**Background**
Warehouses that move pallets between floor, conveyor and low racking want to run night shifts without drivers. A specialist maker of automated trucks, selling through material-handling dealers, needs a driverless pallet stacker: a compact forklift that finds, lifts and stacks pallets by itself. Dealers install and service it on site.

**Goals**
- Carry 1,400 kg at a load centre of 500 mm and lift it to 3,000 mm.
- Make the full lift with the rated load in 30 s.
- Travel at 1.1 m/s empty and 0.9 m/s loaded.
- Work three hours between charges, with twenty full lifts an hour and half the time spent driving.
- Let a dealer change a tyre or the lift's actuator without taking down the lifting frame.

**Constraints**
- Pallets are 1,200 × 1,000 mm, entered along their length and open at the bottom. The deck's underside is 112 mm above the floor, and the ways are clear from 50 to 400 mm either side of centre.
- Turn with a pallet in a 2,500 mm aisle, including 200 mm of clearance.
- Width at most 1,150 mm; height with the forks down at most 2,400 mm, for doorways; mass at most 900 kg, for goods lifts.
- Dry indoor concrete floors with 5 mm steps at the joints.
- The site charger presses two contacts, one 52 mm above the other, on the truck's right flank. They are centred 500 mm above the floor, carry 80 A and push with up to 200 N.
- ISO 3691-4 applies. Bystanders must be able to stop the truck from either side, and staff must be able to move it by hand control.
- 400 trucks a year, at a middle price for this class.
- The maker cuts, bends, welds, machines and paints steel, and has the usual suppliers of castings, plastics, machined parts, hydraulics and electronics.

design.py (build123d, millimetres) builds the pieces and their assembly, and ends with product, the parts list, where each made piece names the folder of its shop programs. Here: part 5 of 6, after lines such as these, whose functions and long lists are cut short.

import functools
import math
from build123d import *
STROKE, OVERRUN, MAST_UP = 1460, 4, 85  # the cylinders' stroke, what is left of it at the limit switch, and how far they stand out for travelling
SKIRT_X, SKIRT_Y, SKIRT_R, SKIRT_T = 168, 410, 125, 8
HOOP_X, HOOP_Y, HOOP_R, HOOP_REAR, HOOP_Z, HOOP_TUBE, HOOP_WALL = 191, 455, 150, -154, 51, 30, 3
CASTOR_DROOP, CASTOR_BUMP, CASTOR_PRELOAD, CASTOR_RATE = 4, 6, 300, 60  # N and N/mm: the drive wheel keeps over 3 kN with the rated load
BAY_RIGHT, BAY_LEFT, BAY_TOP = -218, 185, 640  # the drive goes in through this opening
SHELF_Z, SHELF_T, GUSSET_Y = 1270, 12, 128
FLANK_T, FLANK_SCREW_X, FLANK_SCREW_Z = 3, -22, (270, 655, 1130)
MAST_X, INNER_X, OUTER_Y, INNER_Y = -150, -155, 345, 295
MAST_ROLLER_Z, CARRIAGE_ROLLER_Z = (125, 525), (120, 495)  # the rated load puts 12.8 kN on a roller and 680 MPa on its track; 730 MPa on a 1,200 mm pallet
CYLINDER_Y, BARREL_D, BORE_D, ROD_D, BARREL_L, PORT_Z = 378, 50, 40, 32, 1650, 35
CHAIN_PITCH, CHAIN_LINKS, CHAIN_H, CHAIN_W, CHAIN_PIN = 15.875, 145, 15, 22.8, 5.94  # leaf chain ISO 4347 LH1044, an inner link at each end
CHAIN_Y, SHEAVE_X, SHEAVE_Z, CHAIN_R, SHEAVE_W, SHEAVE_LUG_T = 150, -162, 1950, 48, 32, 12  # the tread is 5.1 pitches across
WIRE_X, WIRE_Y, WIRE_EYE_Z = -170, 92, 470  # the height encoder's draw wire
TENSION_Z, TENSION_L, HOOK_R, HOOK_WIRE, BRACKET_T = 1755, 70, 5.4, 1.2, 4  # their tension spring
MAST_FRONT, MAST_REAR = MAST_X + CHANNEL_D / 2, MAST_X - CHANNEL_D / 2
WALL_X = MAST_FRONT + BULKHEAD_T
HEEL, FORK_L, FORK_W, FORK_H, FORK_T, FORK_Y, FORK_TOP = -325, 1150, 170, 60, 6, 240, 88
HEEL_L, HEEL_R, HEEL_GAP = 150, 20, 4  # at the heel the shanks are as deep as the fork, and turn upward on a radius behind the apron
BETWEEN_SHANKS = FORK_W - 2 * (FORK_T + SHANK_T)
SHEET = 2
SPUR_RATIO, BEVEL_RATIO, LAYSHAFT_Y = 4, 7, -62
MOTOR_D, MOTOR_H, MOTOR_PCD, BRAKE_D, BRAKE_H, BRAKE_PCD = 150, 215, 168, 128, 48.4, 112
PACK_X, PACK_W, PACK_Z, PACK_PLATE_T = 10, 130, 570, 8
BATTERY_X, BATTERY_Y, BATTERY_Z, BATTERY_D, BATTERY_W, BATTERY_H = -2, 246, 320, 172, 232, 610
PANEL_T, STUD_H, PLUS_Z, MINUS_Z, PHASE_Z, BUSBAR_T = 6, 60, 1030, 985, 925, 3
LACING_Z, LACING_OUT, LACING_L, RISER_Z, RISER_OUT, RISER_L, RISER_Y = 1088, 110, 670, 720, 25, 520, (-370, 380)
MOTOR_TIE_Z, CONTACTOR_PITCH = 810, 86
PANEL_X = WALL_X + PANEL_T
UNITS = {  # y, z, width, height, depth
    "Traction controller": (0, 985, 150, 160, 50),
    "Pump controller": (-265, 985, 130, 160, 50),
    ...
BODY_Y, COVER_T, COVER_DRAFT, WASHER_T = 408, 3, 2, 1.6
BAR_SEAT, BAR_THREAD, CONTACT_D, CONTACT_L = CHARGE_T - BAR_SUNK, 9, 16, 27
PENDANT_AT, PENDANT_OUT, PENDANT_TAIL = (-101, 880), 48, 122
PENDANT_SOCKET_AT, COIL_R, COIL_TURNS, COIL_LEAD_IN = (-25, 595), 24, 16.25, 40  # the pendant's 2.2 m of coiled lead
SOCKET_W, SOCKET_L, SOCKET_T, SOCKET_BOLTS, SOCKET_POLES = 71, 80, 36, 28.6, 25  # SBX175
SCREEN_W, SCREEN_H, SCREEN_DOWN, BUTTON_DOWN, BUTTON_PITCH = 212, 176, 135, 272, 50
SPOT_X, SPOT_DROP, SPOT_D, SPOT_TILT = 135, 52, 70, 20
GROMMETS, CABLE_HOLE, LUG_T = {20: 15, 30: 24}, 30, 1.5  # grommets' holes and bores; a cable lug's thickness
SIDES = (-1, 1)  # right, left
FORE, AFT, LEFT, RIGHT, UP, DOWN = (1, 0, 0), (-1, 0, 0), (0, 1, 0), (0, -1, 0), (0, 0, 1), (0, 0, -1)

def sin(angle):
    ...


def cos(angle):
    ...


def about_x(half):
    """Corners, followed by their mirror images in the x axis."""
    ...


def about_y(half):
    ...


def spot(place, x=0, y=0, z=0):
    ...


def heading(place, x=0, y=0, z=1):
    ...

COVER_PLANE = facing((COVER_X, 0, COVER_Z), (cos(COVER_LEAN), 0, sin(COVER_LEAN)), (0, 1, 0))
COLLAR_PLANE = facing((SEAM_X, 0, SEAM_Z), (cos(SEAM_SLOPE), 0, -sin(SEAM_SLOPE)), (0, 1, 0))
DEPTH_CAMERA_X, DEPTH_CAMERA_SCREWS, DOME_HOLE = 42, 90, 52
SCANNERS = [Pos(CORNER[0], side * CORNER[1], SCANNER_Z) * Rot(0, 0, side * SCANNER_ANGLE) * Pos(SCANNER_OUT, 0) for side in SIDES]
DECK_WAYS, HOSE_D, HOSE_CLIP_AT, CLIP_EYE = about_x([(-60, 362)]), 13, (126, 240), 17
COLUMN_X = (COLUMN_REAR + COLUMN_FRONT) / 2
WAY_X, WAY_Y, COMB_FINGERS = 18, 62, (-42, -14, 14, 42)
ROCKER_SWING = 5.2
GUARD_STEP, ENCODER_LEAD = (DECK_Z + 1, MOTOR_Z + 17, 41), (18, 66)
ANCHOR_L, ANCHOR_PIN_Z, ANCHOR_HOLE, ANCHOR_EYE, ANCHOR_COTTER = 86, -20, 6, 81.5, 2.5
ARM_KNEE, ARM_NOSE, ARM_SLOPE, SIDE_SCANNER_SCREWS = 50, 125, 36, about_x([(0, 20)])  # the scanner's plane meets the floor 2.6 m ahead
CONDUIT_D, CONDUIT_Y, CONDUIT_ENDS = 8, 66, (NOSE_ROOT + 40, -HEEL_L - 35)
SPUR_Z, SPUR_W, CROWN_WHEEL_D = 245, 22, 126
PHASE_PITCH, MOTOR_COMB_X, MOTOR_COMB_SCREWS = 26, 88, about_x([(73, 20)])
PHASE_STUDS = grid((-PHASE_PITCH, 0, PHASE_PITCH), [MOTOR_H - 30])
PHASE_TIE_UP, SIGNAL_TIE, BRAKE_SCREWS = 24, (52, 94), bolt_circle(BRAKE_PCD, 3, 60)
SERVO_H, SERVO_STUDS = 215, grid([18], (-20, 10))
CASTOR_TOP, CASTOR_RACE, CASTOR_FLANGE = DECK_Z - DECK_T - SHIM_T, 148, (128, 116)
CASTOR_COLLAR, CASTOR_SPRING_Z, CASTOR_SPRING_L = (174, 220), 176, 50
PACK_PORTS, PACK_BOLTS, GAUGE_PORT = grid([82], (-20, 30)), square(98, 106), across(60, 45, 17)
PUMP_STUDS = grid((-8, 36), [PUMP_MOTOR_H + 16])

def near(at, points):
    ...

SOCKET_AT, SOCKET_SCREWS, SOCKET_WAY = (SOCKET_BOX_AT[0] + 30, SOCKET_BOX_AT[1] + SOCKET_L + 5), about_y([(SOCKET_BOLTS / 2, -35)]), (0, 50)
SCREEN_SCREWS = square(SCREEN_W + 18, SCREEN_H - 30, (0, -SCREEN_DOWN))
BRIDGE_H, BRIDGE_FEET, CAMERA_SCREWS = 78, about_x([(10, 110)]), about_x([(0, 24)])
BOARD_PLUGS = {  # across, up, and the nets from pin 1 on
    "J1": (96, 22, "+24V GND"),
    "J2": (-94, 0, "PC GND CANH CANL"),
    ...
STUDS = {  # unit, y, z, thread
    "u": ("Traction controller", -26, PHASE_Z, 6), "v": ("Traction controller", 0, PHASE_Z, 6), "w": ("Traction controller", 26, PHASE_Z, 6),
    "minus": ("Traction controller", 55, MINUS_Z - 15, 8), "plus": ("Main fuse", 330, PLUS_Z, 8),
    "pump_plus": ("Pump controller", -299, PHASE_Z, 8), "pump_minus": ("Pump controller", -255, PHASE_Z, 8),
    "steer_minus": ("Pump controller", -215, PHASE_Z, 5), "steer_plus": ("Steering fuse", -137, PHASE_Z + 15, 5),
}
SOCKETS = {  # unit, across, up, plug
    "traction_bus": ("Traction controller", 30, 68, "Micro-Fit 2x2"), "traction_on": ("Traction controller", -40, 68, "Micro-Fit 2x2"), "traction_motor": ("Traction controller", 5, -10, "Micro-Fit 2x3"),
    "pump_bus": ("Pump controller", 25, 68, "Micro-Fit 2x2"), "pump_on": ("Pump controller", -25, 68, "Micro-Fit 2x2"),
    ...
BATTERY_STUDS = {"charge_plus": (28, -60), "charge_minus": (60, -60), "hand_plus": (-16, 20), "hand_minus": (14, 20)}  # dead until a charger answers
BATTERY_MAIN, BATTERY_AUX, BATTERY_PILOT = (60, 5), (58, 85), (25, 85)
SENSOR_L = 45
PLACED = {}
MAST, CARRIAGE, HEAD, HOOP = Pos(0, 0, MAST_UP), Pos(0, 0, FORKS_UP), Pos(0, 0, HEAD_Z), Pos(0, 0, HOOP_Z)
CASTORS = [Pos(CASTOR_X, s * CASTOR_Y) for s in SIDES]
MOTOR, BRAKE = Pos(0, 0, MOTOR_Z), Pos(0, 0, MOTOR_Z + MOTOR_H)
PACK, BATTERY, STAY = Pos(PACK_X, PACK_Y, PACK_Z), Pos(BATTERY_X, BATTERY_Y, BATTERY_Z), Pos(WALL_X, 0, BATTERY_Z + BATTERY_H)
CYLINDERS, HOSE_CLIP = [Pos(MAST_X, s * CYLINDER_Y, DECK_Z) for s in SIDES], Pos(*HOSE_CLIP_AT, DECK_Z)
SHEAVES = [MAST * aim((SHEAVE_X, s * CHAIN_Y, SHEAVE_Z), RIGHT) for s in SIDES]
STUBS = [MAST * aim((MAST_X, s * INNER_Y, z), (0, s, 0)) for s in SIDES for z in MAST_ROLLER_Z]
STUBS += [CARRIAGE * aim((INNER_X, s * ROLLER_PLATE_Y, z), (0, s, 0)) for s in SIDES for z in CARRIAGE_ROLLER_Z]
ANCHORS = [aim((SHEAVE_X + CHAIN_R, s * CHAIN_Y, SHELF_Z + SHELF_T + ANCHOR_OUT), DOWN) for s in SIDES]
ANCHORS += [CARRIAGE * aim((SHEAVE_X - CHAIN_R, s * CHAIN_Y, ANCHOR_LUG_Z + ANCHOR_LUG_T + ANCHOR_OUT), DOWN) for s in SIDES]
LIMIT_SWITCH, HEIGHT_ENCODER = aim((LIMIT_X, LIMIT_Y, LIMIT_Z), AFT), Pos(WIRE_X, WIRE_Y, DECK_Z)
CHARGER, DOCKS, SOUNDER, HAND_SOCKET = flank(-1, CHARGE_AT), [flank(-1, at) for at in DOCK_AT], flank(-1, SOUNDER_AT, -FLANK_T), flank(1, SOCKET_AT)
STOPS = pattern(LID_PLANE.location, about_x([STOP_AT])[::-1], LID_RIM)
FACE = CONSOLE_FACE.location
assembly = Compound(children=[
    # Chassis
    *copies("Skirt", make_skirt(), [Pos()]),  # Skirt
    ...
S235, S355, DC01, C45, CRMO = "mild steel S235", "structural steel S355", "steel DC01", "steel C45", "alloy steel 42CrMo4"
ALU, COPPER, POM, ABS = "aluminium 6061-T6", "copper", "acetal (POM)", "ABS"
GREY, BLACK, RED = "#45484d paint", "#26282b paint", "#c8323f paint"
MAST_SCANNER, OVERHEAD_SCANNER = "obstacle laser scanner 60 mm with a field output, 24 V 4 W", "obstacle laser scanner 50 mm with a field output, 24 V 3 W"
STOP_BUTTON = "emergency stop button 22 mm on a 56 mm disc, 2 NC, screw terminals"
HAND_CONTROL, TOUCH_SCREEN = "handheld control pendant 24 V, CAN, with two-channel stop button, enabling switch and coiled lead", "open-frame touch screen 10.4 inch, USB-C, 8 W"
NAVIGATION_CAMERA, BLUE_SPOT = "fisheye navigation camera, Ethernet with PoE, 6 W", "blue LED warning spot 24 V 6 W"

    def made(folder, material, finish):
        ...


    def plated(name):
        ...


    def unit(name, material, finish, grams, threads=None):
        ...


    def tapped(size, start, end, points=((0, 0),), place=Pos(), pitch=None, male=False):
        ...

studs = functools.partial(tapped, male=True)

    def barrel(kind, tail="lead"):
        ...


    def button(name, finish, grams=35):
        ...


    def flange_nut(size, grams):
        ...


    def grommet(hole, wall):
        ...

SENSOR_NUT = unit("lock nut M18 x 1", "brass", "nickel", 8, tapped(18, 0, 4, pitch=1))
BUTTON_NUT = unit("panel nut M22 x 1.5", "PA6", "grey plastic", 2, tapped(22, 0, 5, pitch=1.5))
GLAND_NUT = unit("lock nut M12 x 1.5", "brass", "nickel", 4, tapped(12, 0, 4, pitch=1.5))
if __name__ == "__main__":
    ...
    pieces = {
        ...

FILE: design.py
        "Pendant socket": unit("M12 panel socket, 12 pins, M16 x 1.5, with a header behind", "brass", "nickel", 20, studs(16, 0, -10, pitch=1.5)),
        "Gland nut": unit("lock nut M16 x 1.5", "brass", "nickel", 4, tapped(16, 0, 4, pitch=1.5)),
        "Socket hood": made("socket_hood", DC01, GREY),
        "Socket face": made("socket_face", DC01, GREY),
        "Charging socket": unit("battery connector SBX175 with two pilot contacts", "PC", "red plastic", 190),
        "Socket screw": plated("ISO7380 M6x50"),
        "Socket nut": flange_nut(6, 3),
        "Socket grommet": grommet(CABLE_HOLE, FLANK_T),
        "Front cover": made("front_cover", ABS, RED),
        "Right cover strip": made("right_cover_strip", DC01, "zinc steel"),
        "Left cover strip": made("left_cover_strip", DC01, "zinc steel"),
        "Upper cover": made("upper_cover", ABS, RED),
        "Cover washer": plated("ISO7089 M6"),
        "Upper cover screw": plated("ISO7380 M6x16"),
        "Top cover": made("top_cover", ABS, GREY),
        "Bracket nut": plated("CLINCH M6"),
        "Top cover screw": plated("ISO7380 M6x12"),
        "Lid plug": {**unit("push-in rubber blanking plug for a 10 mm hole, 3 mm panel", "rubber", "black rubber", 0.8), "flexible": True},
        "Stop body": unit(STOP_BUTTON, "PA6", "black plastic", 16, studs(22, -0.5, -13, pitch=1.5)),
        "Stop head": unit(STOP_BUTTON, "PA6", "red plastic", 14),
        "Stop contacts": unit(STOP_BUTTON, "PA6", "grey plastic", 28),
        "Stop nut": BUTTON_NUT,
        "Column": made("column", S235, GREY),
        "Column back": made("column_back", S235, GREY),
        "Column flap": made("column_flap", DC01, GREY),
        "Column foot": made("column_foot", S235, GREY),
        "Column cap": made("column_cap", S235, GREY),
        "Tie comb": made("tie_comb", DC01, GREY),
        "Column screw": plated("ISO4762 M8x20"),
        "Console back": made("console_back", DC01, GREY),
        "Console nut": plated("CLINCH M4"),
        "Column nut": plated("CLINCH M5"),
        "Console bolt": plated("ISO7380 M5x8"),
        "Console hood": made("console_hood", DC01, GREY),
        "Console face": made("console_face", DC01, GREY),
        "Console screw": plated("ISO7380 M4x8"),
        "Screen case": unit(TOUCH_SCREEN, "steel", "zinc steel", 900, tapped(3, 0, -8, near((0, SCREEN_DOWN), SCREEN_SCREWS))),
        "Screen glass": unit(TOUCH_SCREEN, "glass", "#b9c2cf plastic", 200),
        "Screen screw": plated("ISO7380 M3x8"),
        "Key switch": button("key switch 22 mm, automatic or manual", "chrome"),
        "Push button": button("push button 22 mm, 1 NO", "steel"),
        "Service socket": unit("capped USB service socket 22 mm, square flange, USB-B behind", "PA6", "black plastic", 25),
        "Service screw": plated("ISO7380 M3x8"),
        "Service nut": plated("CLINCH M3"),
        "Power button": button("latching push button 22 mm, 1 NO", "steel"),
        "Console plug": unit("vent plug M12 x 1.5", "PA6", "black plastic", 5, studs(12, 0, -9, pitch=1.5)),
        "Button nut": BUTTON_NUT,
        "Plug nut": GLAND_NUT,
        "Head plate": made("head_plate", ALU, BLACK),
        "Head bolt": plated("ISO4762 M6x16"),
        "Head pillar": made("head_pillar", ALU, "aluminium"),
        "Pillar screw": plated("ISO7380 M6x16"),
        "Head shell": made("head_shell", ABS, GREY),
        "Shell screw": plated("ISO7380 M6x16"),
        "Camera bridge": made("camera_bridge", DC01, "zinc steel"),
        "Bridge screw": plated("ISO7380 M5x8"),
        "Navigation camera": unit(NAVIGATION_CAMERA, "aluminium", "black paint", 420, tapped(4, 0, 8, CAMERA_SCREWS)),
        "Camera dome": unit(NAVIGATION_CAMERA, "glass", "black plastic", 40),
        "Camera screw": plated("ISO7380 M4x8"),
        "Radio": unit("wireless LAN client, PoE, 5 W", "aluminium", "aluminium", 210),
        "Aerial": unit("rod aerial 2.4 and 5 GHz, M12 stud", "ABS", "black plastic", 70, studs(12, 0, 18, pitch=1.5)),
        "Aerial nut": GLAND_NUT,
        "Depth camera": unit("depth camera, Ethernet with PoE on an X-coded M12 socket, 6 W", "aluminium", "black paint", 260, tapped(4, 0, 9, about_x([(0, DEPTH_CAMERA_SCREWS / 2)]))),
        "Depth camera screw": plated("ISO7380 M4x10"),
        "Green lamp": button("green LED dome lamp 50 mm, 24 V 2 W, with M8 plug", "#35e08a plastic", 60),
        "Lamp nut": BUTTON_NUT,
        "Sonar": barrel("ultrasonic sensor", "M12 plug"),
        "Sonar nut": SENSOR_NUT,
        "Spot bracket": made("spot_bracket", DC01, BLACK),
        "Spot body": unit(BLUE_SPOT, "aluminium", "black paint", 300, [t for s in SIDES for t in tapped(6, s * (SPOT_D / 2 + 3), s * (SPOT_D / 2 - 9), place=Plane.YZ.location)]),
        "Spot lens": unit(BLUE_SPOT, "PC", "#3c46ff plastic", 40),
        "Spot screw": plated("ISO7380 M6x12"),
        "Overhead cradle": made("overhead_cradle", S235, BLACK),
        "Bracket screw": plated("ISO7380 M5x8"),
        "Overhead scanner": unit(OVERHEAD_SCANNER, "PC", "#56666a plastic", 110, tapped(3, 0, 8, about_y([(22, -21)]))),
        "Overhead optics": unit(OVERHEAD_SCANNER, "PC", "#a0929a plastic", 40),
        "Overhead screw": plated("ISO7380 M3x10"),
        "Scanner arm": made("scanner_arm", S235, BLACK),
        "Arm screw": plated("ISO7380 M8x16"),
        "Side scanner": unit(MAST_SCANNER, "aluminium", "black paint", 200, tapped(4, 0, -8, SIDE_SCANNER_SCREWS)),
        "Side scanner optics": unit(MAST_SCANNER, "PC", "#3a1220 plastic", 50),
        "Side scanner screw": plated("ISO7380 M4x10"),
        "Pallet": {**unit("wooden pallet 1200 x 1000", "pine", "pine", 25000), "prop": True},
        "Cartons": {**unit("stretch-wrapped cartons", "card", "#a59c9f paint", 300000), "prop": True},
    }

    # ------------------------------------------------------------ Bodies, joins and joints

    def every(*names):
        return [f"{name}-{k + 1}" for name in names for k in range(len(PLACED[name]))]

    def some(numbers, *names):
        return [f"{name}-{k}" for name in names for k in numbers]

    def pair(k):
        return 2 * k - 1, 2 * k

    def place_of(copy):
        name, _, number = copy.rpartition("-")
        return PLACED[name][int(number) - 1]

    def joined(how, first, second):
        """Joins each copy of the first list to its share of the second."""
        return [[copy, second[k * len(second) // len(first)], how] for k, copy in enumerate(first)]

    def welded(second, *firsts):
        return [join for first in firsts for join in joined("weld", every(first), every(second))]

    def hinge(name, on, copy, axis, **more):
        return {"name": name, "type": "hinge", "on": on, "moves": name, "at": spot(place_of(copy)), "axis": axis, **more}

    INNER_UPRIGHTS = every("Right inner upright", "Left inner upright")
    ON_ANCHOR = ("Chain anchor", "Anchor pin", "Split pin", "Anchor locknut", "Anchor nut", "Anchor split pin")
    IN_CASTOR, IN_GUIDE = ("Castor mount", "Castor plunger", "Castor spring", "Castor fork", "Castor wheel"), ("Guide roller", "Roller cover", "Side roller")
    HANDS = {1: "right", 2: "left"}

    bodies = {
        "chassis": every("Skirt"),
        "inner mast": INNER_UPRIGHTS + every("Crown plate", "Crown web", "Lower tie", "Tie screw", "Sheave lug", "Sheave pin", "Sheave bearing inner", "Sheave shim", "Pin shim", "Sheave circlip", "Cylinder rod", "Rod bolt")
        + some((1, 2, 3, 4), "Roller stub", "Roller cover"),
        "carriage": every("Fork", "Fork nose", "Fork shank", "Fork conduit", "Apron", "Carriage back", "Carriage cap", "Roller plate", "Anchor lug", "Carriage bracket", "Tip sensor", "Tip nut", "Pallet switch")
        + every("Fork rest", "Tip bracket", "Switch pocket", "Carriage rib", "Apron cap", "Pod foot", "Pod nut", "Back grommet", "Cap grommet")
        + every("Pallet switch nut", "Junction box", "Junction screw", "Pod hood", "Pod cap", "Pod lid", "Pod screw", "Pallet camera", "Pallet camera screw", "Pallet", "Cartons")
        + some((5, 6, 7, 8), "Roller stub", "Roller cover") + some((3, 4), *ON_ANCHOR),
        "steering": every("Gearbox case", "Slewing inner ring", "Steering gear", "Inner ring screw", "Home screw", "Motor stator", "Motor screw", "Brake body", "Brake screw", "Motor encoder", "Encoder screw")
        + every("Motor comb", "Comb screw") + some((4, 5, 6), "Phase lug nut"),
        "traction": every("Gearbox output", "Drive wheel", "Drive tyre", "Wheel nut"),
        "layshaft": every("Gearbox layshaft"),
        "traction rotor": every("Gearbox input", "Motor rotor", "Brake disc"),
        "steering pinion": every("Steering shaft", "Steering pinion", "Pinion washer", "Pinion screw"),
        **{f"{hand} rocker": some(pair(k), "Rocker plate", "Roller axle") + some(range(4 * k - 3, 4 * k + 1), "Roller bearing inner", "Roller shim", "Axle circlip") for k, hand in HANDS.items()},
        **{f"load roller {k}": [f"Load roller-{k}", *some(pair(k), "Roller bearing outer")] for k in range(1, 5)},
        **{f"{hand} castor plunger": [f"Castor plunger-{k}"] for k, hand in HANDS.items()},
        **{f"{hand} castor": [f"Castor fork-{k}"] for k, hand in HANDS.items()},
        **{f"{hand} castor wheel": [f"Castor wheel-{k}"] for k, hand in HANDS.items()},
        **{f"{hand} sheave": some([k], "Sheave", "Sheave bearing outer") + some(pair(k), "Hub circlip") for k, hand in HANDS.items()},
        "cable pulley": every("Cable pulley"),
        **{f"guide roller {k}": [f"Guide roller-{k}"] for k in range(1, 9)},
        **{f"side roller {k}": [f"Side roller-{k}"] for k in range(1, 9)},
    }

    # MAG welds. Each upright's flanges are welded right through to its leg, with fillets of throat 6 all round; fillets are 6 in the mast and 4 at the cheeks and in the carriage.
    # Both mast stages are welded in a fixture that holds their tracks. The sheet boxes are TIG welded. The cover strips lie in elastic polyurethane.
    # Every screw of the drive, the mast and the running gear goes in with medium threadlocker, which has no join of its own
    joins = [
        *welded("Leg bar", "Leg cheek"), *welded("Leg cheek", "Rocker stop"),
        *welded("Cross beam", "Leg bar"), *welded("Leg bar", "Outer upright", "Mast stiffener", "Seat rib"), *welded("Outer upright", "Mast stiffener", "Seat rib"),
        *welded("Deck", "Outer upright", "Skirt", "Skirt filler", "Drive seat", "Bulkhead", "Battery tray"), *joined("weld", some((1, 4), "Side lug"), every("Deck")),
        *welded("Bulkhead", "Outer upright", "Shelf", "Gusset", "Pack plate"), *joined("weld", some((2, 3, 5, 6), "Side lug"), every("Bulkhead")),
        *welded("Shelf", "Gusset", "Cover bracket"), *welded("Top tie", "Outer upright", "Limit bracket", "Loop bracket"), *welded("Skirt", "Scanner guard", "Scanner fin", "Bumper ledge"),
        *welded("Crown plate", "Right inner upright", "Left inner upright", "Crown web", "Sheave lug"), *welded("Crown web", "Right inner upright", "Left inner upright"),
        *joined("weld", every("Roller stub"), INNER_UPRIGHTS + every("Roller plate")),
        *welded("Fork", "Fork shank", "Fork nose", "Tip bracket", "Fork conduit", "Fork rest"), *welded("Carriage back", "Fork shank", "Roller plate", "Anchor lug", "Carriage bracket", "Apron", "Carriage cap"),
        *welded("Carriage back", "Fork", "Carriage rib"), *[join for k in HANDS for n in pair(k) for join in joined("weld", some(pair(k), "Carriage rib"), [f"Fork shank-{n}"])],
        *welded("Apron", "Fork", "Apron cap", "Switch pocket"), *welded("Drive guard", "Guard end"), *welded("Battery tray", "Tray nut"), *welded("Pod hood", "Pod cap", "Apron cap", "Carriage cap"),
        *welded("Column", "Column back", "Column foot", "Column cap"), *welded("Column back", "Column flap"), *joined("weld", every("Tie comb"), every("Shelf", "Column cap")),
        *welded("Pod lid", "Pod foot"), *welded("Console hood", "Console face"), *welded("Socket hood", "Socket face", "Left panel"), *welded("Left panel", "Socket face"),
        *joined("press", every("Roller bearing outer"), every("Load roller")), *joined("press", every("Sheave bearing outer"), every("Sheave")),
        *[join for nut, sheet in (("Pod", "Pod lid"), ("Console", "Console back"), ("Column", "Column"), ("Flank", "Right panel"), ("Bracket", "Cover bracket")) for join in joined("press", every(f"{nut} nut"), every(sheet))],
        *joined("press", every("Cross pin"), every("Rocker pin")), *joined("press", every("Cross pin"), some((1, 4), "Leg cheek")),
        *joined("stake", every("Rivet nut"), every("Bumper hoop")),
        *[join for ring, wall in (("Deck", "Deck"), ("Guard", "Drive guard"), ("Column", "Column back"), ("Head", "Head plate"), ("Back", "Carriage back"), ("Cap", "Apron cap"), ("Socket", "Left panel")) for join in joined("snap", every(f"{ring} grommet"), every(wall))],
        *joined("snap", every("Axle circlip"), every("Roller axle")), *joined("snap", every("Sheave circlip"), every("Sheave pin")), *joined("snap", every("Hub circlip"), every("Sheave bearing outer")),
        *joined("glue", every("Right cover strip", "Left cover strip"), every("Front cover")),
        ["Tension spring-1", "Loop bracket-1", "linked"], ["Cable grip-1", "Tension spring-1", "linked"], *joined("snap", every("Lid plug"), every("Top cover")),
        ["Pendant-1", "Pendant holder-1", "rests"], ["Pallet-1", "Fork-1", "rests"], ["Pallet-1", "Fork-2", "rests"], ["Cartons-1", "Pallet-1", "rests"],
    ]

    TRAVEL, SPRUNG = [-MAST_UP, STROKE - MAST_UP], [-CASTOR_DROOP, CASTOR_BUMP]
    joints = [
        {"name": "lift", "type": "slide", "on": "chassis", "moves": "inner mast", "at": [MAST_X, 0, MAST_ROLLER_Z[1]], "axis": UP, "range": TRAVEL},
        {"name": "forks", "type": "slide", "on": "inner mast", "moves": "carriage", "at": [INNER_X, 0, CARRIAGE_ROLLER_Z[1]], "axis": UP, "range": TRAVEL},
        hinge("steering", "chassis", "Slewing inner ring-1", UP, range=[-90, 90]),
        hinge("traction", "steering", "Gearbox output-1", LEFT),
        {**hinge("layshaft", "steering", "Gearbox layshaft-1", UP), "at": [0, LAYSHAFT_Y, SPUR_Z]},
        hinge("traction rotor", "steering", "Motor rotor-1", UP),
        hinge("steering pinion", "chassis", "Steering shaft-1", UP),
        *[hinge(f"{hand} rocker", "chassis", f"Rocker pin-{k}", LEFT, range=[-ROCKER_SWING, ROCKER_SWING]) for k, hand in HANDS.items()],
        *[hinge(f"load roller {k}", f"{HANDS[(k + 1) // 2]} rocker", f"Load roller-{k}", LEFT) for k in range(1, 5)],
        *[{"name": f"{hand} castor plunger", "type": "slide", "on": "chassis", "moves": f"{hand} castor plunger", "at": spot(CASTORS[k - 1], z=CASTOR_COLLAR[0]), "axis": UP, "range": SPRUNG} for k, hand in HANDS.items()],
        *[{**hinge(f"{hand} castor", f"{hand} castor plunger", f"Castor fork-{k}", UP), "at": spot(CASTORS[k - 1], z=CASTOR_RACE)} for k, hand in HANDS.items()],
        *[hinge(f"{hand} castor wheel", f"{hand} castor", f"Castor wheel-{k}", LEFT) for k, hand in HANDS.items()],
        *[hinge(f"{hand} sheave", "inner mast", f"Sheave-{k}", LEFT) for k, hand in HANDS.items()],
        hinge("cable pulley", "inner mast", "Cable pulley-1", LEFT),
        *[hinge(f"guide roller {k}", "inner mast" if k < 5 else "carriage", f"Guide roller-{k}", LEFT) for k in range(1, 9)],
        *[hinge(f"side roller {k}", "inner mast" if k < 5 else "carriage", f"Side roller-{k}", FORE) for k in range(1, 9)],
    ]

    # ------------------------------------------------------------ Order of assembly

    def put(what, way, travel):
        return [{"put": what, "from": way, "travel": travel}]

    def each(what, way, travel):
        return [step for copy in what for step in put([copy], way, travel)]

    def axial(what, travel=60, way=1):
        """Screws, nuts and the like, each along its own axis; those that point alike share a step."""
        steps = {}
        for copy in what:
            steps.setdefault(tuple(heading(place_of(copy), z=way)), []).append(copy)
        return [step for axis, together in steps.items() for step in put(together, axis, travel)]

    def screws(*names, travel=60):
        return axial(every(*names), travel)

    def nuts(*names, travel=45):
        return axial(every(*names), travel)

    def aside(name, first, *steps):
        return [{"group": name, "steps": [{"put": first}, *[step for several in steps for step in several]]}]

    def outward(what, travel):
        """The first half of a piece's copies comes from the right, the second from the left."""
        return [step for copy in what for step in put([copy], LEFT if 2 * int(copy.rpartition("-")[2]) > len(PLACED[copy.rpartition("-")[0]]) else RIGHT, travel)]

    def anchors(numbers):
        steps = []
        for k in numbers:
            steps += aside(f"anchor {k}", [f"Chain anchor-{k}"], axial([f"Anchor pin-{k}"], 35), put([f"Split pin-{k}"], UP, 30), axial([f"Anchor locknut-{k}"])) + put([f"@anchor {k}"], UP, 90)
        return steps + axial(some(numbers, "Anchor nut"), 40) + put(some(numbers, "Anchor split pin"), RIGHT, 30)

    def with_bearings(wheel, bearing, k):
        rings = [put(some([n], f"{bearing} bearing outer", f"{bearing} bearing inner"), way, 30) for n, way in zip(pair(k), (RIGHT, LEFT))]
        return aside(f"{wheel.lower()} {k}", [f"{wheel}-{k}"], *rings)

    def rocker(k):
        near, far = some((4 * k - 3, 4 * k - 1), "Roller shim"), some((4 * k - 2, 4 * k), "Roller shim")
        rollers = [step for n in pair(k) for step in with_bearings("Load roller", "Roller", n) + put([f"@load roller {n}"], LEFT, 100)]
        bogie = aside(f"rocker {k}", [f"Rocker plate-{2 * k - 1}"], put(some(pair(k), "Roller axle"), LEFT, 20), put(near, LEFT, 90), rollers, put(far, LEFT, 20),
                      put([f"Rocker plate-{2 * k}"], LEFT, 20), axial(some(range(4 * k - 3, 4 * k + 1), "Axle circlip"), 10))
        return bogie + put([f"@rocker {k}"], DOWN, 100) + put(some(pair(k), "Rocker washer"), UP, 60) + outward([f"Rocker pin-{k}"], 130)

    def guide_rollers(numbers):
        """The bolts are welded in bare and dressed flush; the bearings are built up on them after painting."""
        return axial(some(numbers, "Roller stub"), 20) + [step for k in numbers for step in put(some([k], *IN_GUIDE), heading(STUBS[k - 1]), 30)]

    def sheave(k):
        return aside(f"sheave {k}", [f"Sheave-{k}"], put(some([k], "Sheave bearing outer", "Sheave bearing inner"), RIGHT, 40), axial(some(pair(k), "Hub circlip", "Sheave shim"), 15))

    def crown_pin(k, way, travel):
        return put([f"Sheave pin-{k}"], way, travel) + axial(some(pair(k), "Pin shim"), 10) + axial(some(pair(k), "Sheave circlip"), 10)

    def cylinder(k, side):
        """It goes in from the side. The collars' screws are pulled tight once the rod is bolted to the crown."""
        out = (0, side, 0)
        stand = [{"put": some([k], "Cylinder barrel", "Cylinder rod"), "path": [[0, 0, 12], [0, 100 * side, 0]]}]
        return put(some(pair(k), "Collar shim"), out, 100) + put(some(pair(k), "Cylinder collar"), out, 100) + stand + put(some(pair(k), "Collar cap"), out, 60)

    # The chassis, the carriage and the inner mast are painted once welded. Each lug nut goes on over its cable's lug, though it stands at its stud's step
    order = [
        {"put": every("Cross beam")}, *outward(every("Leg bar"), 100), *each(every("Leg cheek", "Outer upright"), UP, 100), *outward(every("Seat rib"), 100),
        *each(every("Deck"), FORE, 400), *each(every("Skirt", "Top tie"), FORE, 400), *screws("Skirt bolt"),
        *each(every("Limit bracket", "Loop bracket", "Mast stiffener"), AFT, 150), *each(every("Bulkhead"), FORE, 300),
        *each(every("Shelf", "Gusset", "Pack plate", "Side lug", "Bumper ledge"), FORE, 400), *outward(every("Scanner fin", "Scanner guard", "Skirt filler"), 150),
        *each(every("Drive seat"), UP, 80), *aside("tray", every("Battery tray"), nuts("Tray nut", travel=15)), *put(["@tray"], UP, 80),
        *[step for k in HANDS for step in aside(f"bracket {k}", [f"Cover bracket-{k}"], axial([f"Bracket nut-{k}"], 10)) + put([f"@bracket {k}"], UP, 80)],
        *put(every("Rocker stop"), UP, 30), *put(["Tie comb-1"], UP, 50), *axial(every("Deck grommet"), 20),

        *rocker(1), *rocker(2), *put(every("Cross pin"), UP, 50),
        *put(every("Castor shim"), DOWN, 250), *[step for k in HANDS for step in put(some([k], *IN_CASTOR), DOWN, 250)], *screws("Castor screw"),

        *aside("drive", every("Drive plate"), put(every("Slewing outer ring", "Slewing inner ring"), UP, 40), screws("Outer ring screw"),
               put(every("Gearbox case", "Gearbox input", "Gearbox layshaft", "Gearbox output"), DOWN, 100), put(every("Steering gear"), UP, 50), screws("Inner ring screw", travel=80),
               put(every("Drive wheel", "Drive tyre"), LEFT, 250), nuts("Wheel nut"), put(every("Motor stator", "Motor rotor"), UP, 60), screws("Motor screw", "Home screw"),
               put(every("Brake body", "Brake disc"), UP, 80), screws("Brake screw", travel=80), put(every("Motor encoder", "Motor comb"), UP, 30), screws("Encoder screw", "Comb screw"),
               put(every("Steering post"), UP, 30), aside("steering plate", every("Steering plate"), screws("Home switch"), nuts("Home nut")),
               [{"put": ["@steering plate"], "path": [[0, 0, 10], [0, -150, 0]]}], screws("Post screw", travel=100),
               aside("servo", every("Steering motor", "Steering shaft"), each(every("Steering pinion", "Pinion washer", "Pinion screw"), DOWN, 40)), put(["@servo"], UP, 80), screws("Servo screw", travel=240)),
        *aside("power unit", every("Valve block"), put(every("Oil tank"), DOWN, 30), put(every("Pump motor"), UP, 30), screws("Tie bolt", travel=220), screws("Pressure switch")),
        *put(["@power unit"], FORE, 300), *screws("Pack screw"),
        {"put": ["@drive"], "path": [[0, 0, 255], [400, 0, 0]]}, {"put": some((1, 2), "Drive plate screw"), "path": [[0, 0, 60], [-200, 0, 0]]}, *axial(some((3, 4), "Drive plate screw")),
        *aside("guard", every("Drive guard"), put(every("Guard end"), FORE, 60), axial(every("Guard grommet"), 20)),
        *put(["@guard"], AFT, 150), *screws("Guard screw"), *screws("Limit switch"), *nuts("Limit nut"),

        *aside("carriage", every("Carriage back"),
               *[aside(f"fork {k}", [f"Fork-{k}"], each(some([k], "Fork conduit", "Fork rest", "Tip bracket", "Fork nose"), DOWN, 70), each(some(pair(k), "Fork shank"), FORE, 1000)) + put([f"@fork {k}"], AFT, 100) for k in HANDS],
               each(every("Roller plate", "Anchor lug", "Carriage bracket"), FORE, 50),
               put(every("Carriage rib"), AFT, 100), aside("apron", every("Apron"), put(every("Switch pocket"), FORE, 30)), put(["@apron"], UP, 600),
               each(every("Apron cap", "Carriage cap", "Pod hood", "Pod cap"), UP, 30), guide_rollers((5, 6, 7, 8)), axial(every("Back grommet", "Cap grommet"), 20),
               screws("Tip sensor", "Pallet switch"), nuts("Tip nut", "Pallet switch nut"), put(every("Junction box"), FORE, 30), screws("Junction screw"),
               put(every("Pallet camera"), FORE, 70), screws("Pallet camera screw"), aside("pod lid", every("Pod lid"), put(every("Pod foot"), FORE, 20), nuts("Pod nut")), put(["@pod lid"], FORE, 40), screws("Pod screw"),
               anchors((3, 4))),
        *aside("mast", every("Crown plate"), each(INNER_UPRIGHTS + every("Sheave lug"), DOWN, 50), put(every("Crown web"), FORE, 30), guide_rollers((1, 2, 3, 4)),
               *[sheave(k) + put([f"@sheave {k}"], DOWN, 100) for k in HANDS],
               crown_pin(1, LEFT, 170), crown_pin(2, RIGHT, 85), aside("pulley", every("Cable pulley"), axial(some(pair(3), "Sheave shim"), 15)), put(["@pulley"], DOWN, 100), crown_pin(3, LEFT, 75),
               put(["@carriage"], DOWN, 600), put(every("Lower tie"), DOWN, 150), screws("Tie screw", travel=22)),
        *cylinder(1, -1), *cylinder(2, 1), *axial(every("Collar washer")), *screws("Collar screw", "Collar set screw", travel=90),
        *put(["@mast"], UP, 1900), *screws("Rod bolt"), *anchors((1, 2)), *each(every("Tension spring", "Cable grip"), LEFT, 20), *put(every("Hose clip"), UP, 30), *screws("Clip screw"),

        *aside("panel", every("Electrical panel"), put(every(*UNITS), FORE, 30), screws("Unit screw"), put(every("Plus busbar", "Minus busbar", "Link busbar"), FORE, 30), screws("Busbar screw"),
               screws("Standoff"), put(every("Vehicle board"), FORE, 30), screws("Board screw"), put(every("Lacing bar", "Motor cable arm"), FORE, 150), screws("Lacing screw", travel=15)),
        *put(["@panel"], FORE, 300), *screws("Panel screw"),
        *aside("battery", every("Battery"), put(every("Battery stay"), UP, 30), screws("Stay screw")), *put(["@battery"], FORE, 300), *screws("Battery screw"), *screws("Wall screw", travel=200),
        *put(every("Riser bar"), FORE, 50), *screws("Riser screw"), *nuts("Steering lug nut", "Phase lug nut", travel=20), *axial(some(range(1, 7), "Power lug nut"), 20),

        *[step for k in HANDS for step in put(some([k], "Scanner body", "Scanner optics"), heading(SCANNERS[k - 1], 1, 0, 0), 120)], *screws("Scanner screw", "Corner screw"),
        *aside("bumper", every("Bumper hoop"), nuts("Rivet nut"), put(every("Edge rail", "Safety edge"), FORE, 400), screws("Rail screw")), *put(["@bumper"], FORE, 420), *screws("Hoop screw"),
        *put(every("Hatch"), FORE, 80), *screws("Hatch screw"),

        *[{"put": every(name), "path": [[0, 0, 100], [0, -130, 0], [0, 0, 1100], [-300, 0, 0]]} for name in ("Height encoder", "Height encoder screw")],
        *aside("right flank", every("Right panel"), nuts("Flank nut"), put(every("Backing plate", "Sounder"), LEFT, 30), screws("Backing screw", "Sounder screw"),
               put(every("Charging block", "Docking sensor", "Pendant holder", "Pendant socket"), RIGHT, 30), axial(every("Block washer")), screws("Block screw", "Docking screw", "Holder screw"),
               put(every("Charging bar"), RIGHT, 20), screws("Bar screw", "Bar stud"), nuts("Contact post", "Gland nut"), nuts("Contact nut")), *put(["@right flank"], RIGHT, 100),
        *aside("left flank", every("Left panel"), each(every("Socket face", "Socket hood"), LEFT, 30), [{"put": every("Socket grommet"), "path": [[0, 10, 0], [0, 0, -180]]}],
               put(every("Charging socket"), DOWN, 150), put(every("Socket nut"), DOWN, 100), screws("Socket screw")),
        *put(["@left flank"], LEFT, 100), *screws("Flank screw"), *axial(some(range(7, 11), "Power lug nut"), 20),

        *aside("column", every("Column"), nuts("Column nut"), each(every("Column cap", "Column back", "Column flap"), AFT, 70), put(every("Column foot"), DOWN, 30), put(["Tie comb-2"], UP, 30), axial(every("Column grommet"), 20)),
        *put(["@column"], FORE, 200), *screws("Column screw"),
        *put(every("Head plate"), UP, 30), *screws("Head bolt"), *axial(every("Head grommet"), 20), *put(every("Head pillar", "Radio"), UP, 30), *screws("Pillar screw"),
        *aside("camera", every("Camera bridge"), put(every("Navigation camera", "Camera dome"), UP, 30), screws("Camera screw")), *put(["@camera"], UP, 60), *screws("Bridge screw"),
        *put(every("Aerial", "Spot bracket"), DOWN, 30), *nuts("Aerial nut"),
        *aside("overhead", every("Overhead cradle"), [{"put": every("Overhead scanner", "Overhead optics"), "path": [[0, 0, 41], [0, -130, 0]]}], screws("Overhead screw")),
        *aside("shell", every("Head shell"), screws("Green lamp", "Sonar", "Depth camera"), nuts("Lamp nut", "Sonar nut"), screws("Depth camera screw", travel=15)),
        *put(["@shell"], UP, 150), *axial(some((5, 6, 7, 8), "Cover washer")), *screws("Shell screw"), *put(["@overhead"], LEFT, 100), *screws("Bracket screw"), *put(every("Spot body", "Spot lens"), DOWN, 80), *screws("Spot screw"),
        *put(every("Scanner arm"), FORE, 50), *screws("Arm screw"), *put(every("Side scanner", "Side scanner optics"), LEFT, 80), *screws("Side scanner screw"),
        {"put": every("Pendant", "Pendant keys", "Pendant stop"), "path": [[0, 0, 18], [0, -100, 0]]},
        *aside("lid", every("Top cover"), axial(every("Lid plug"), 15), *[put(some([k], "Stop body", "Stop head"), heading(STOPS[0]), 30) for k in HANDS], nuts("Stop nut"), axial(every("Stop contacts"), 30, -1)),
        {"put": ["@lid"], "path": [[0, 0, 70], [300, 0, 0]]}, *axial(some((3, 4), "Cover washer")), *screws("Top cover screw"),
        *aside("console back", every("Console back"), nuts("Console nut")), *put(["@console back"], FORE, 150), *screws("Console bolt"),
        *aside("console", every("Console hood"), nuts("Service nut"), put(every("Console face"), FORE, 30), screws("Key switch", "Push button"), axial(some((1, 2, 3, 4), "Button nut"), 30),
               put(every("Screen case", "Screen glass"), heading(FACE, z=-1), 100), screws("Screen screw"), screws("Service socket", "Power button", "Console plug"), screws("Service screw"), axial(["Button nut-5", "Plug nut-1"], 28)),
        *put(["@console"], FORE, 150), *screws("Console screw"),

        # The red covers come off first for service. The flank screws stay slack until the front cover's fingers are under them; they stand as one step
        *aside("front cover", every("Front cover"), put(every("Right cover strip"), LEFT, 20), put(every("Left cover strip"), RIGHT, 20)), *put(["@front cover"], list(COVER_PLANE.z_dir), 250),
        *put(every("Upper cover"), list(COLLAR_PLANE.z_dir), 320), *axial(some((1, 2), "Cover washer")), *screws("Upper cover screw"),
        *put(every("Pallet"), AFT, 1250), *put(every("Cartons"), UP, 100),
    ]

    # ------------------------------------------------------------ Chains and draw wire

    def leaf_chain(k):
        over = [["inner mast", spot(SHEAVES[k], CHAIN_R * cos(a), CHAIN_R * sin(a)), [-sin(a), 0, cos(a)]] for a in (0, 45, 90, 135, 180)]
        return {"d": CHAIN_H, "finish": "blackened steel", "through": [["chassis", spot(ANCHORS[k], z=ANCHOR_PIN_Z), UP], *over, ["carriage", spot(ANCHORS[k + 2], z=ANCHOR_PIN_Z), DOWN]]}

    draw_wire = {"d": 1.2, "finish": "steel", "through": [["chassis", spot(HEIGHT_ENCODER, z=84), UP], ["carriage", spot(CARRIAGE, WIRE_X, WIRE_Y, WIRE_EYE_Z - BRACKET_T / 2), UP]]}

    # ------------------------------------------------------------ Wiring
    # Rails
    #   B+      battery, 24 V, by its plug, a 200 A fuse and two contactors in series: traction 80 A (200 peak), pump 120 A, steering 20 A behind a 30 A fuse
    #   CHARGE  the battery's port for the bars, 100 A fuse; dead until a charger answers, so the bare bars carry no voltage
    #   HAND    its port for the hand socket, 100 A fuse; the pilot contacts switch it on and lock the drives
    #   AUX     the battery's auxiliary output, 10 A fuse, woken by the power button, to the converter
    #   +24V    converter, 8.3 A, fused on the vehicle board into PC 4 A, NET 3 A, SAFE 3 A, LOGIC 2 A, SENS 2 A and LAMPS 2 A
    #   LOGIC   the drives' electronics; the traction controller precharges the bus from it before the contactors close
    #   LOWER   a safe output, on only while lowering is asked for; the board's transistor meters the valve in its return
    #   PULSED  the safety controller's short-proof supply for the carriage's sensors; its test pulses find a stuck output
    # Drivers and inputs
    #   traction motor, brake, encoder    traction controller    Traction motor; both brake wires pass the safety controller's relays
    #   second brake circuit              brake delay            Traction motor, Pressure switch
    #   pump motor                        pump controller        Pump plus, Pump minus
    #   steering servo                    its own drive, CAN     Steering plus, Steering minus, Main loom
    #   stop buttons, scanners, bumper, pendant, contactors    safety controller    Main loom, Pendant
    #   valve, sounder, home switch, docking sensors           vehicle board        Main loom
    #   lamps, sonar, overhead scanner    vehicle board          Head; cameras and radio on the Ethernet switch
    #   fork-tip sensors, pallet switch   safety controller      Carriage, over the mast's pulley, and Fork sensors; pallet camera on the Ethernet switch
    #   limit switch, side scanner        vehicle board          Mast
    #   keys, screen                      board and computer     Console; mode key and reset go to the safety controller
    # Stops
    #   Each contactor has a safe output of its own, and its mirror contact is read back before every start.
    #   A trip slows the motor under the speed monitor; then contactors and brake drop, or at once if the ramp is missed.
    #   Direction, speed, steering angle and fork height choose the scanners' fields, the safely limited speed and the ramp (ISO 3691-4):
    #     body first                           1.3 m/s, 1.0 loaded   1.5 m/s2   corner scanners
    #     forks over 500 mm, or manual mode    0.3 m/s               1.5 m/s2   corner scanners
    #     fields muted, to dock or to recover  0.1 m/s               1.5 m/s2   safety edge; it stands within 14 mm of the touch
    #     forks first, in every mode           0.3 m/s               0.6 m/s2   fork-tip sensors, and the sounder warns; it stands in 75 mm
    #     tip sensors muted, in a pallet bay   0.1 m/s               0.6 m/s2   pallet switch
    #   Slowing forks first and starting body first unload the drive tyre; 0.6 m/s2 asks a friction of 0.45 with the rated load on a 1,200 mm pallet.
    #   With over 150 kg on the forks the pressure switch is open and both brake circuits close together: 1.55 m/s2 with the rated load.
    #   With less, the delay's capacitor holds the second circuit off until the truck stands, also on loss of power, so that its legs stay down.

    COLOURS = ("brown", "blue", "black", "white", "grey", "pink", "green", "yellow", "red", "violet", "orange", "grey-pink")
    ROUND_COLOURS = {1: "brown", 2: "white", 3: "blue", 4: "black", 5: "grey"}
    SENSOR_PINS, EDGE_PINS = (1, 3, 4), (1, 4)  # IEC 60947-5-2 on M8 and M12: plus, 0 V and output; a contact
    M8_BUS_PINS, M12_BUS_PINS = (1, 3, 2, 4), (2, 3, 4, 5)  # CiA 303-1: plus, 0 V, CAN high and CAN low
    PENDANT_NETS = ["SAFE", "GND", "CANH", "CANL", "STOP3A", "STOP3B", "STOP3C", "STOP3D", "ENABLE1", "ENABLE2"]
    LACING_X, RISER_X, COMB_X, RISER_TIES = PANEL_X + LACING_OUT, WALL_X + RISER_OUT, COLUMN_X + WAY_X - SHEET, range(930, 500, -140)

    def board_plugs(*numbers):
        return {f"J{n}": {"board": "Vehicle board-1", "ref": f"J{n}", "out": FORE, "keyed": "numbered sleeve"} for n in numbers}

    def end(copy, by, at, out, row=None):
        """An end on a bought unit, in that unit's coordinates."""
        place = place_of(copy)
        return {"on": copy, "by": by, "at": spot(place, *at), "out": heading(place, *out), **({"row": heading(place, *row)} if row else {})}

    def sockets(*names):
        return {name: {**end(f"{owner}-1", plug, (u, v, UNITS[owner][4] + 3), UP, FORE), "keyed": "numbered sleeve"} for name, (owner, u, v, plug) in SOCKETS.items() if name in names}

    def lead(copy, at=(0, 0, -SENSOR_L), out=DOWN):
        return end(copy, "lead", at, out)

    def m8_plug(copy, at, out):
        return {**end(copy, "M8 4", at, out), "keyed": "numbered sleeve"}

    def panel_stud(name, out=DOWN):
        owner, y, z, size = STUDS[name]
        return {"on": f"{owner}-1", "by": f"ring M{size}", "at": [PANEL_X + STUD_H, y, z], "out": out, "row": FORE}

    def battery_stud(name, out):
        return end("Battery-1", "ring M8", (*BATTERY_STUDS[name], BATTERY_H + 12), out, UP)

    def tie(copy, at, along=UP):
        return {"tie": copy, "at": at, "along": along}

    def comb(finger):
        return tie("Tie comb-1", [COMB_X - 5, COMB_FINGERS[finger], SHELF_Z - 14])

    def pad(copy, at, along=UP):  # a tie on a self-adhesive base
        return {"by": "tape", "on": copy, "at": at, "along": along}

    def nets_of(plug, first=1, count=20):
        return BOARD_PLUGS[plug][2].split()[first - 1:first - 1 + count]

    def wires(start, finish, nets, size, amps, first=1, to=1):
        return [[net, f"{start}.{first + k}", f"{finish}.{to + k}", f"{size} {COLOURS[k]}", amps] for k, net in enumerate(nets)]

    def cable(start, finish, nets, first=1, amps=0.2, kind="cable", d=None, area=0.25, pins=None):
        far = [(pin, ROUND_COLOURS[pin]) for pin in pins] if pins else enumerate(COLOURS, 1)
        cores = [[net, str(first + k), str(pin), colour, amps] for k, (net, (pin, colour)) in enumerate(zip(nets, far))]
        return {"kind": f"{len(nets)}x{area} {kind}", "d": d or round(2.4 + 0.4 * len(nets), 1), "from": start, "to": finish, "cores": cores}

    def cordset(start, finish, signal):
        """A sensor's cable, wired pin to pin."""
        nets = ["PULSED", "GND", signal]
        return {**cable(start, finish, nets), "cores": [[net, str(pin), str(pin), ROUND_COLOURS[pin], 0.05] for net, pin in zip(nets, SENSOR_PINS)]}

    def scanner_cable(k):
        fields = [f"FIELD{k}{select}{channel}" for select in "ABC" for channel in (1, 2)]
        return cable(f"safety_scan{k}", f"scanner{k}", ["SAFE", "GND", f"OSSD{k}A", f"OSSD{k}B", f"WARN{k}", f"DIRTY{k}", *fields], d=5.8, area=0.14)

    def board_cable(plug, first, count, finish, **more):
        return cable(plug, finish, nets_of(plug, first, count), first, **more)

    def ready(kind, d, start, finish, amps=0.3):
        return {"kind": kind, "d": d, "from": start, "to": finish, "amps": amps}

    def single(name, after, start, finish, run, net, size, amps):
        return {"name": name, "after": after, "ends": {"a": start, "b": finish}, "runs": [run], "wires": [[net, "a.1", "b.1", size, amps]]}

    def socket_lead(pole, x, length, net, colour):
        run = ["a", length, spot(HAND_SOCKET, 0.4 * x, SOCKET_WAY[1] - 3), "b"]
        return single(f"Socket {pole}", "Flank screw-4", battery_stud(f"hand_{pole}", LEFT), lead("Charging socket-1", (x, 0, 14), LEFT), run, net, f"16 mm2 silicone {colour}", 80)

    def coil():
        """From the pendant's tail into the helix, down it, and round to the socket."""
        top, (socket_x, foot), sweep = PENDANT_AT[1] - PENDANT_TAIL, PENDANT_SOCKET_AT, round(360 * COIL_TURNS)
        turns = [(math.degrees(COIL_LEAD_IN * (1 - cos(a)) / COIL_R), top - COIL_LEAD_IN * sin(a)) for a in (30, 60, 87)]
        first, high = turns[-1]
        turns += [(a, high + (foot - high) * (a - first) / (sweep - first)) for a in range(150, sweep + 1, 60)]
        x, y = PENDANT_AT[0] + COIL_R, -BODY_Y - PENDANT_OUT
        return [[round(x - COIL_R * cos(a), 1), round(y - COIL_R * sin(a), 1), round(z, 1)] for a, z in turns] + [[socket_x - COIL_R * (1 - sin(a)), y - COIL_R * cos(a), foot] for a in (0, 45)]

    def lifted(x, y, z):
        return spot(CARRIAGE, x, y, z)

    ALONG_SHANK = FORK_Y - BETWEEN_SHANKS / 2 + 2

    def on_shank(side, x, z=74):
        return lifted(HEEL + x, side * ALONG_SHANK, z)

    def fork_run(side):
        """Along the shank beside the leg, and through the conduit to the tip."""
        return [on_shank(side, -HEEL_L, 76)] + [lifted(HEEL + x, side * (FORK_Y - CONDUIT_Y), 78) for x in (CONDUIT_ENDS[1] + 8, CONDUIT_ENDS[1] - 20, CONDUIT_ENDS[0] + 20, CONDUIT_ENDS[0] - 10)]

    def hose(name, k, run, holds):
        ends = {"a": end("Valve block-1", "fitting", (*PACK_PORTS[k], -25), DOWN), "b": end(f"Cylinder barrel-{k + 1}", "fitting", (BARREL_D / 2, 0, PORT_Z), FORE)}
        return {"name": name, "after": "Clip screw-1", "ends": ends, "holds": holds, "runs": [run], "cables": [{"kind": "black hydraulic hose DN6, 225 bar", "d": HOSE_D, "from": "a", "to": "b"}]}

    BUS = {"kind": "twisted-pair cable", "d": 4.6}
    ETHERNET, CHAIN_ETHERNET = ("Cat6 patch cable", 4.5), ("Cat6 drag chain cable", 5)
    BAY, COLUMN = "Riser screw-1", "Aerial nut-1"

    harnesses = [
        {
            "name": "Battery", "after": BAY,
            "ends": {"plug": end("Battery-1", "SB175", (*BATTERY_MAIN, BATTERY_H + 8), UP, LEFT), "plus": panel_stud("plus", [0, -0.8, 0.6]), "minus": panel_stud("minus", LEFT)},
            "runs": [["plug", 165, [35, 268, 1055], "plus"], ["plug", 245, [30, 205, 1030], [0, 130, 985], "minus"]],
            "wires": [["B-", "plug.1", "minus.1", "35 mm2 silicone black", 150], ["B+", "plug.2", "plus.1", "35 mm2 silicone red", 150]],
        },
        single("Pump plus", BAY, panel_stud("pump_plus"), end("Pump motor-1", "ring M8", (-10, *PUMP_STUDS[0]), UP, FORE), ["a", 100, "b"], "P+", "25 mm2 silicone red", 120),
        single("Pump minus", BAY, panel_stud("pump_minus"), end("Pump motor-1", "ring M8", (-10, *PUMP_STUDS[1]), UP, FORE), ["a", 100, "b"], "P-", "25 mm2 silicone black", 120),
        single("Steering plus", BAY, panel_stud("steer_plus"), end("Steering motor-1", "ring M5", (*SERVO_STUDS[1], SERVO_H), FORE, UP), ["a", 375, [55, -140, 630], "b"], "S+", "6 mm2 flex red", 20),
        single("Steering minus", BAY, panel_stud("steer_minus"), end("Steering motor-1", "ring M5", (*SERVO_STUDS[0], SERVO_H), FORE, UP), ["a", 365, [55, -170, 630], "b"], "B-", "6 mm2 flex black", 20),
        hose("Right hose", 0, ["a", 465, [97, -335, 410], [66, -380, 315], [-40, -382, 285], "b"], {}),
        hose("Left hose", 1, ["a", 775, [100, -258, 360], [146, -190, 268], [147, 0, 258], [146, 170, 258], "clip", 385, [120, 352, 264], [60, 382, 275], [-40, 382, 285], "b"],
             {"clip": {"by": "Hose clip-1", "at": spot(HOSE_CLIP, z=HOSE_D / 2 + 2), "along": LEFT}}),
        {
            "name": "Traction motor", "after": BAY,
            "ends": {
                **{phase: panel_stud(phase) for phase in "uvw"}, **sockets("traction_motor", "safety_motor", "delay_in", "delay_out"),
                **{f"motor_{phase}": end("Motor stator-1", "ring M6", (90, *at), UP, FORE) for phase, at in zip("uvw", PHASE_STUDS)},
                "brake": lead("Brake body-1", (44, 0, BRAKE_H), UP), **{f"encoder{k}": lead("Motor encoder-1", (29 * cos(a), 29 * sin(a), 12), (cos(a), sin(a), 0)) for k, a in ((1, 25), (2, 45))},
            },
            "holds": {
                "bar": tie("Lacing bar-1", [LACING_X + 4, 75, LACING_Z], RIGHT), "split": {"at": [15, 8, 930], "along": DOWN}, "arm": tie("Motor cable arm-1", [-3, 0, MOTOR_TIE_Z - 6]),
                **{f"comb_{phase}": tie("Motor comb-1", spot(BRAKE, MOTOR_COMB_X + 4, y, PHASE_TIE_UP)) for phase, (y, _) in zip("uvw", PHASE_STUDS)},
                "comb": tie("Motor comb-1", spot(BRAKE, MOTOR_COMB_X - 8.5, *SIGNAL_TIE)),
            },
            "runs": [
                ["u", 120, "arm"], ["v", 115, "arm"], ["w", 120, "arm"], ["safety_motor", 125, "bar", 190, [25, 30, 1040], "split", 135, "arm"], ["traction_motor", 67, "split"],
                ["split", 105, "delay_in"], ["delay_out", 110, [5, 40, 852], [0, 10, 838], "arm"],
                *[["arm", 258, [20, 1.5 * y, 690], f"comb_{phase}", 43, f"motor_{phase}"] for phase, (y, _) in zip("uvw", PHASE_STUDS)],
                ["arm", 205, "comb", 90, "brake"], ["comb", 90, "encoder1"], ["comb", 90, "encoder2"],
            ],
            "wires": [
                *[[phase.upper(), f"{phase}.1", f"motor_{phase}.1", "16 mm2 silicone orange", 70] for phase in "uvw"],
                *wires("traction_motor", "safety_motor", ["RELEASE+", "RELEASE-"], "AWG20", 1.3, 5, 5), *wires("safety_motor", "delay_in", ["BRAKE+", "BRAKE-"], "AWG20", 1.3, 7),
            ],
            "cables": [
                *[cable(plug, f"encoder{k}", ["+5V", "GND", f"A{k}", f"B{k}"], kind="screened robot cable") for k, plug in ((1, "traction_motor"), (2, "safety_motor"))],
                cable("delay_out", "brake", ["FIRST+", "FIRST-", "SECOND+", "SECOND-"], amps=0.65, kind="robot cable"),
            ],
        },
        {
            "name": "Pressure switch", "after": BAY, "ends": {**sockets("delay_load"), "switch": lead("Pressure switch-1", (0, 0, 32), UP)},
            "holds": {
                "panel": pad("Electrical panel-1", [PANEL_X + 3, -20, 800], RIGHT), "wall": pad("Bulkhead-1", [WALL_X + 3, -150, 765], RIGHT),
                "motor": pad("Pump motor-1", spot(PACK, 42, 42, 115), DOWN),
            },
            "runs": [["delay_load", 145, [-15, 30, 808], [-55, 15, 800], "panel", 140, "wall", 235, [-30, -215, 750], "motor", 165, [122, -246, 620], "switch"]],
            "cables": [cable("delay_load", "switch", ["EMPTY1", "EMPTY2"], amps=0.65)],
        },
        {
            "name": "Charging contacts", "after": "Flank screw-1",
            "ends": {
                "plus": battery_stud("charge_plus", RIGHT), "minus": battery_stud("charge_minus", RIGHT),
                "upper": {**end("Contact post-1", "ring M8", (0, 0, CONTACT_L), FORE, UP), "out": UP, "after": "Contact post-1"},
                "lower": {**end("Contact post-2", "ring M8", (0, 0, CONTACT_L), FORE, UP), "out": [0.6, 0, 0.8], "after": "Contact post-2"},
            },
            "holds": {
                "t1": tie("Lacing bar-1", [LACING_X + 8, 20, LACING_Z], LEFT), "t2": tie("Lacing bar-1", [LACING_X + 8, -250, LACING_Z], LEFT),
                "t3": tie("Riser bar-1", [RISER_X - 2, RISER_Y[0] - 15, 880]), "t4": tie("Riser bar-1", [RISER_X - 2, RISER_Y[0] - 15, 610]),
            },
            "runs": [
                ["plus", 230, "t1"], ["minus", 230, "t1"], {"via": ["t1", 273, "t2", 325, [30, -345, 1045], [-20, -386, 975], "t3", 273, "t4"], "cover": "ties"},
                ["t4", 79, "upper"], ["t4", 150, [-32, -388, 525], "lower"],
            ],
            "wires": [["CHARGE+", "plus.1", "upper.1", "16 mm2 silicone red", 80], ["CHARGE-", "minus.1", "lower.1", "16 mm2 silicone black", 80]],
        },
        socket_lead("plus", SOCKET_POLES / 2, 200, "HAND+", "red"),
        socket_lead("minus", -SOCKET_POLES / 2, 205, "HAND-", "black"),
        {
            "name": "Socket pilot", "after": "Flank screw-4",
            "ends": {"a": end("Battery-1", "Micro-Fit 2x1", (*BATTERY_PILOT, BATTERY_H + 8), UP, LEFT), "b": lead("Charging socket-1", (0, 0, 28), LEFT)},
            "runs": [["a", 190, spot(HAND_SOCKET, 0, SOCKET_WAY[1] + 6), "b"]], "cables": [cable("a", "b", ["PILOT1", "PILOT2"])],
        },
        {
            "name": "Pendant", "after": "Pendant-1",
            "ends": {"a": lead("Pendant-1", (0, -PENDANT_TAIL, 0), RIGHT), "b": {**end("Pendant socket-1", "M12 12", (0, 0, 4), UP), "keyed": "numbered sleeve"}},
            "runs": [{"via": ["a", 2208, *coil(), "b"], "dressed": True}], "cables": [cable("a", "b", PENDANT_NETS, kind="twisted-pair coiled cable", d=5.4, area=0.14)],
        },
        {
            "name": "Main loom", "after": "Hoop screw-1",
            "ends": {
                **board_plugs(1, 2, 3, 4, 5, 6, 7, 12, 13),
                **sockets("traction_bus", "traction_on", "pump_bus", "pump_on", "pc_supply", "pc_net", "net1", "switch_supply", "converter_in", "converter_out"),
                **sockets("safety_board", "safety_stops", "safety_hand", "safety_scan1", "safety_scan2", "safety_power"),
                "battery": end("Battery-1", "Mini-Fit 2x3", (*BATTERY_AUX, BATTERY_H + 8), UP, LEFT), "servo": end("Steering motor-1", "M12 5", (-20, -5, SERVO_H + 10), UP),
                **{f"contactor{k}": lead(f"Contactor-{k}", (0, 22, 50), UP) for k in HANDS}, "valve": lead("Valve block-1", (90, 5, 35), UP), "home": lead("Home switch-1"),
                "height": end("Height encoder-1", "M8 4", (26, *ENCODER_LEAD), FORE), "sounder": {**end("Sounder-1", "JST XH 2", (10, -15, -28), DOWN, FORE), "after": "Flank screw-1"},
                "pendant": end("Pendant socket-1", "JST PHD 2x5", (0, 0, -10), DOWN, FORE),
                "edge": end("Safety edge-1", "M8 4", (HOOP_REAR, -HOOP_Y - 32, 0), AFT),
                **{f"dock{k}": {**end(f"Docking sensor-{k}", "JST XH 3", (0, 0, 0), DOWN, FORE), "keyed": "numbered sleeve"} for k in HANDS},
                **{f"scanner{k}": end(f"Scanner body-{k}", "M12 12", (-38, 0, -26), AFT) for k in HANDS},
                **{f"stop{k}": {**end(f"Stop contacts-{k}", "ferrule", (0, 0, -47), DOWN, FORE), "pitch": 8} for k in HANDS},
            },
            "holds": {
                **{f"t{k + 1}": tie("Lacing bar-1", [LACING_X - 10, y, LACING_Z], LEFT) for k, y in enumerate((-290, -170, -10, 130, 230))},
                **{f"r{k + 1}": tie("Riser bar-1", [RISER_X + 6, RISER_Y[0] + 3, z]) for k, z in enumerate(RISER_TIES)},
                **{f"l{k + 1}": tie("Riser bar-2", [RISER_X + 3, RISER_Y[1], z]) for k, z in enumerate(RISER_TIES)},
                "plate": pad("Pack plate-1", [PACK_X + 12, BAY_RIGHT + 2, PACK_Z + 15]), "fork": {"at": [20, -215, 760], "along": UP},
                "wall": pad("Bulkhead-1", [WALL_X + 3, 120, 760]), "guard": pad("Drive guard-1", [MAST_FRONT + 3, 120, 430]),
                "skirt": pad("Skirt-1", [-95, SKIRT_T + 2 - SKIRT_Y, 62], FORE),
            },
            "runs": [
                {"via": ["t1", 122, "t2", 162, "t3", 142, "t4", 102, "t5"], "cover": "ties"},
                ["J2", 165, "t2"], ["J12", 145, "t2"], ["J6", 120, "t3"], ["J5", 105, "t3"], ["J7", 110, "t3"], ["J13", 115, "t4"], ["J3", 125, "t4"], ["J1", 165, "t4"], ["J4", 190, "t4"],
                ["pc_supply", 135, "t2"], ["pc_net", 165, "t2"], ["pump_bus", 105, "t2"], ["pump_on", 205, "t2"], ["traction_on", 165, "t2"], ["traction_bus", 79, "t3"],
                ["safety_board", 190, "t4"], ["safety_stops", 160, "t4"], ["safety_hand", 150, "t4"], ["safety_scan1", 120, "t4"], ["safety_scan2", 120, "t5"], ["net1", 165, "t4"], ["switch_supply", 160, "t4"],
                ["safety_power", 105, "t4"], ["contactor1", 80, "t4"], ["contactor2", 120, "t4"],
                ["converter_in", 165, "t5"], ["converter_out", 170, "t5"], ["battery", 200, "t5"],
                ["t1", 275, [5, -345, 1150], "stop1"], ["t5", 320, [20, 345, 1150], "stop2"],
                ["t2", 360, [15, -215, 1020], "fork"], ["fork", 155, "servo"], ["fork", 205, "valve"], ["fork", 185, "plate", 262, [75, -130, 450], "home"],
                ["t3", 440, [5, 85, 1020], [-10, 110, 900], "wall", 334, "guard", 135, [-80, 118, 345], "height"],
                ["t1", 115, "sounder"], {"via": ["t1", 215, [0, -335, 1030], "r1", 142, "r2", 142, "r3", 142, "r4"], "cover": "braid"},
                ["r3", 102, "pendant"], ["r4", 160, "dock1"], ["r4", 155, "dock2"],
                ["r4", 465, [-57, -362, 290], [-57, -362, 235], [0, -350, 195], [55, -324, 180], "scanner1"],
                ["r4", 485, [-64, -362, 290], [-64, -362, 235], [-58, -385, 120], "skirt", 215, [-170, -392, 62], [-212, -440, 54], "edge"],
                ["t5", 285, [-5, 318, 1060], [-68, 350, 1000], [-60, 376, 965], "l1", 142, "l2", 142, "l3", 142, "l4", 470, [-60, 368, 330], [-60, 362, 235], [0, 350, 195], [55, 324, 180], "scanner2"],
            ],
            "wires": [
                *wires("battery", "converter_in", ["AUX", "B-"], "AWG16", 8), *wires("J1", "converter_out", nets_of("J1"), "AWG16", 7.5),
                *wires("J3", "switch_supply", nets_of("J3"), "AWG20", 1.5),
                *[wire for k in HANDS for wire in wires("safety_power", f"contactor{k}", [f"COIL{k}+", f"COIL{k}-", f"MIRROR{k}A", f"MIRROR{k}B"], "AWG22", 0.3, 4 * k - 3)],
            ],
            "cables": [
                board_cable("J2", 1, 4, "pc_supply", amps=2.2, area=0.5, **BUS), board_cable("J4", 1, 5, "safety_board", amps=2, area=0.5, kind=BUS["kind"], d=5.2), board_cable("J5", 1, 4, "traction_bus", **BUS),
                cable("traction_on", "pump_bus", nets_of("J5"), **BUS), cable("pump_on", "servo", nets_of("J5"), pins=M12_BUS_PINS, **BUS), cable("battery", "J13", nets_of("J13"), 3, **BUS),
                board_cable("J6", 1, 2, "valve", amps=0.8), board_cable("J7", 1, 3, "home"), board_cable("J7", 4, 4, "height", pins=M8_BUS_PINS, **BUS),
                board_cable("J12", 1, 2, "sounder"), board_cable("J12", 3, 3, "dock1"), board_cable("J12", 6, 3, "dock2"), cable("safety_hand", "pendant", PENDANT_NETS, kind=BUS["kind"], d=5.4, area=0.14),
                *[scanner_cable(k) for k in HANDS], cable("safety_stops", "edge", ["EDGE1", "EDGE2"], 9, pins=EDGE_PINS),
                *[cable("safety_stops", f"stop{k}", [f"STOP{k}{pin}" for pin in "ABCD"], 4 * k - 3) for k in HANDS], ready(*ETHERNET, "pc_net", "net1"),
            ],
        },
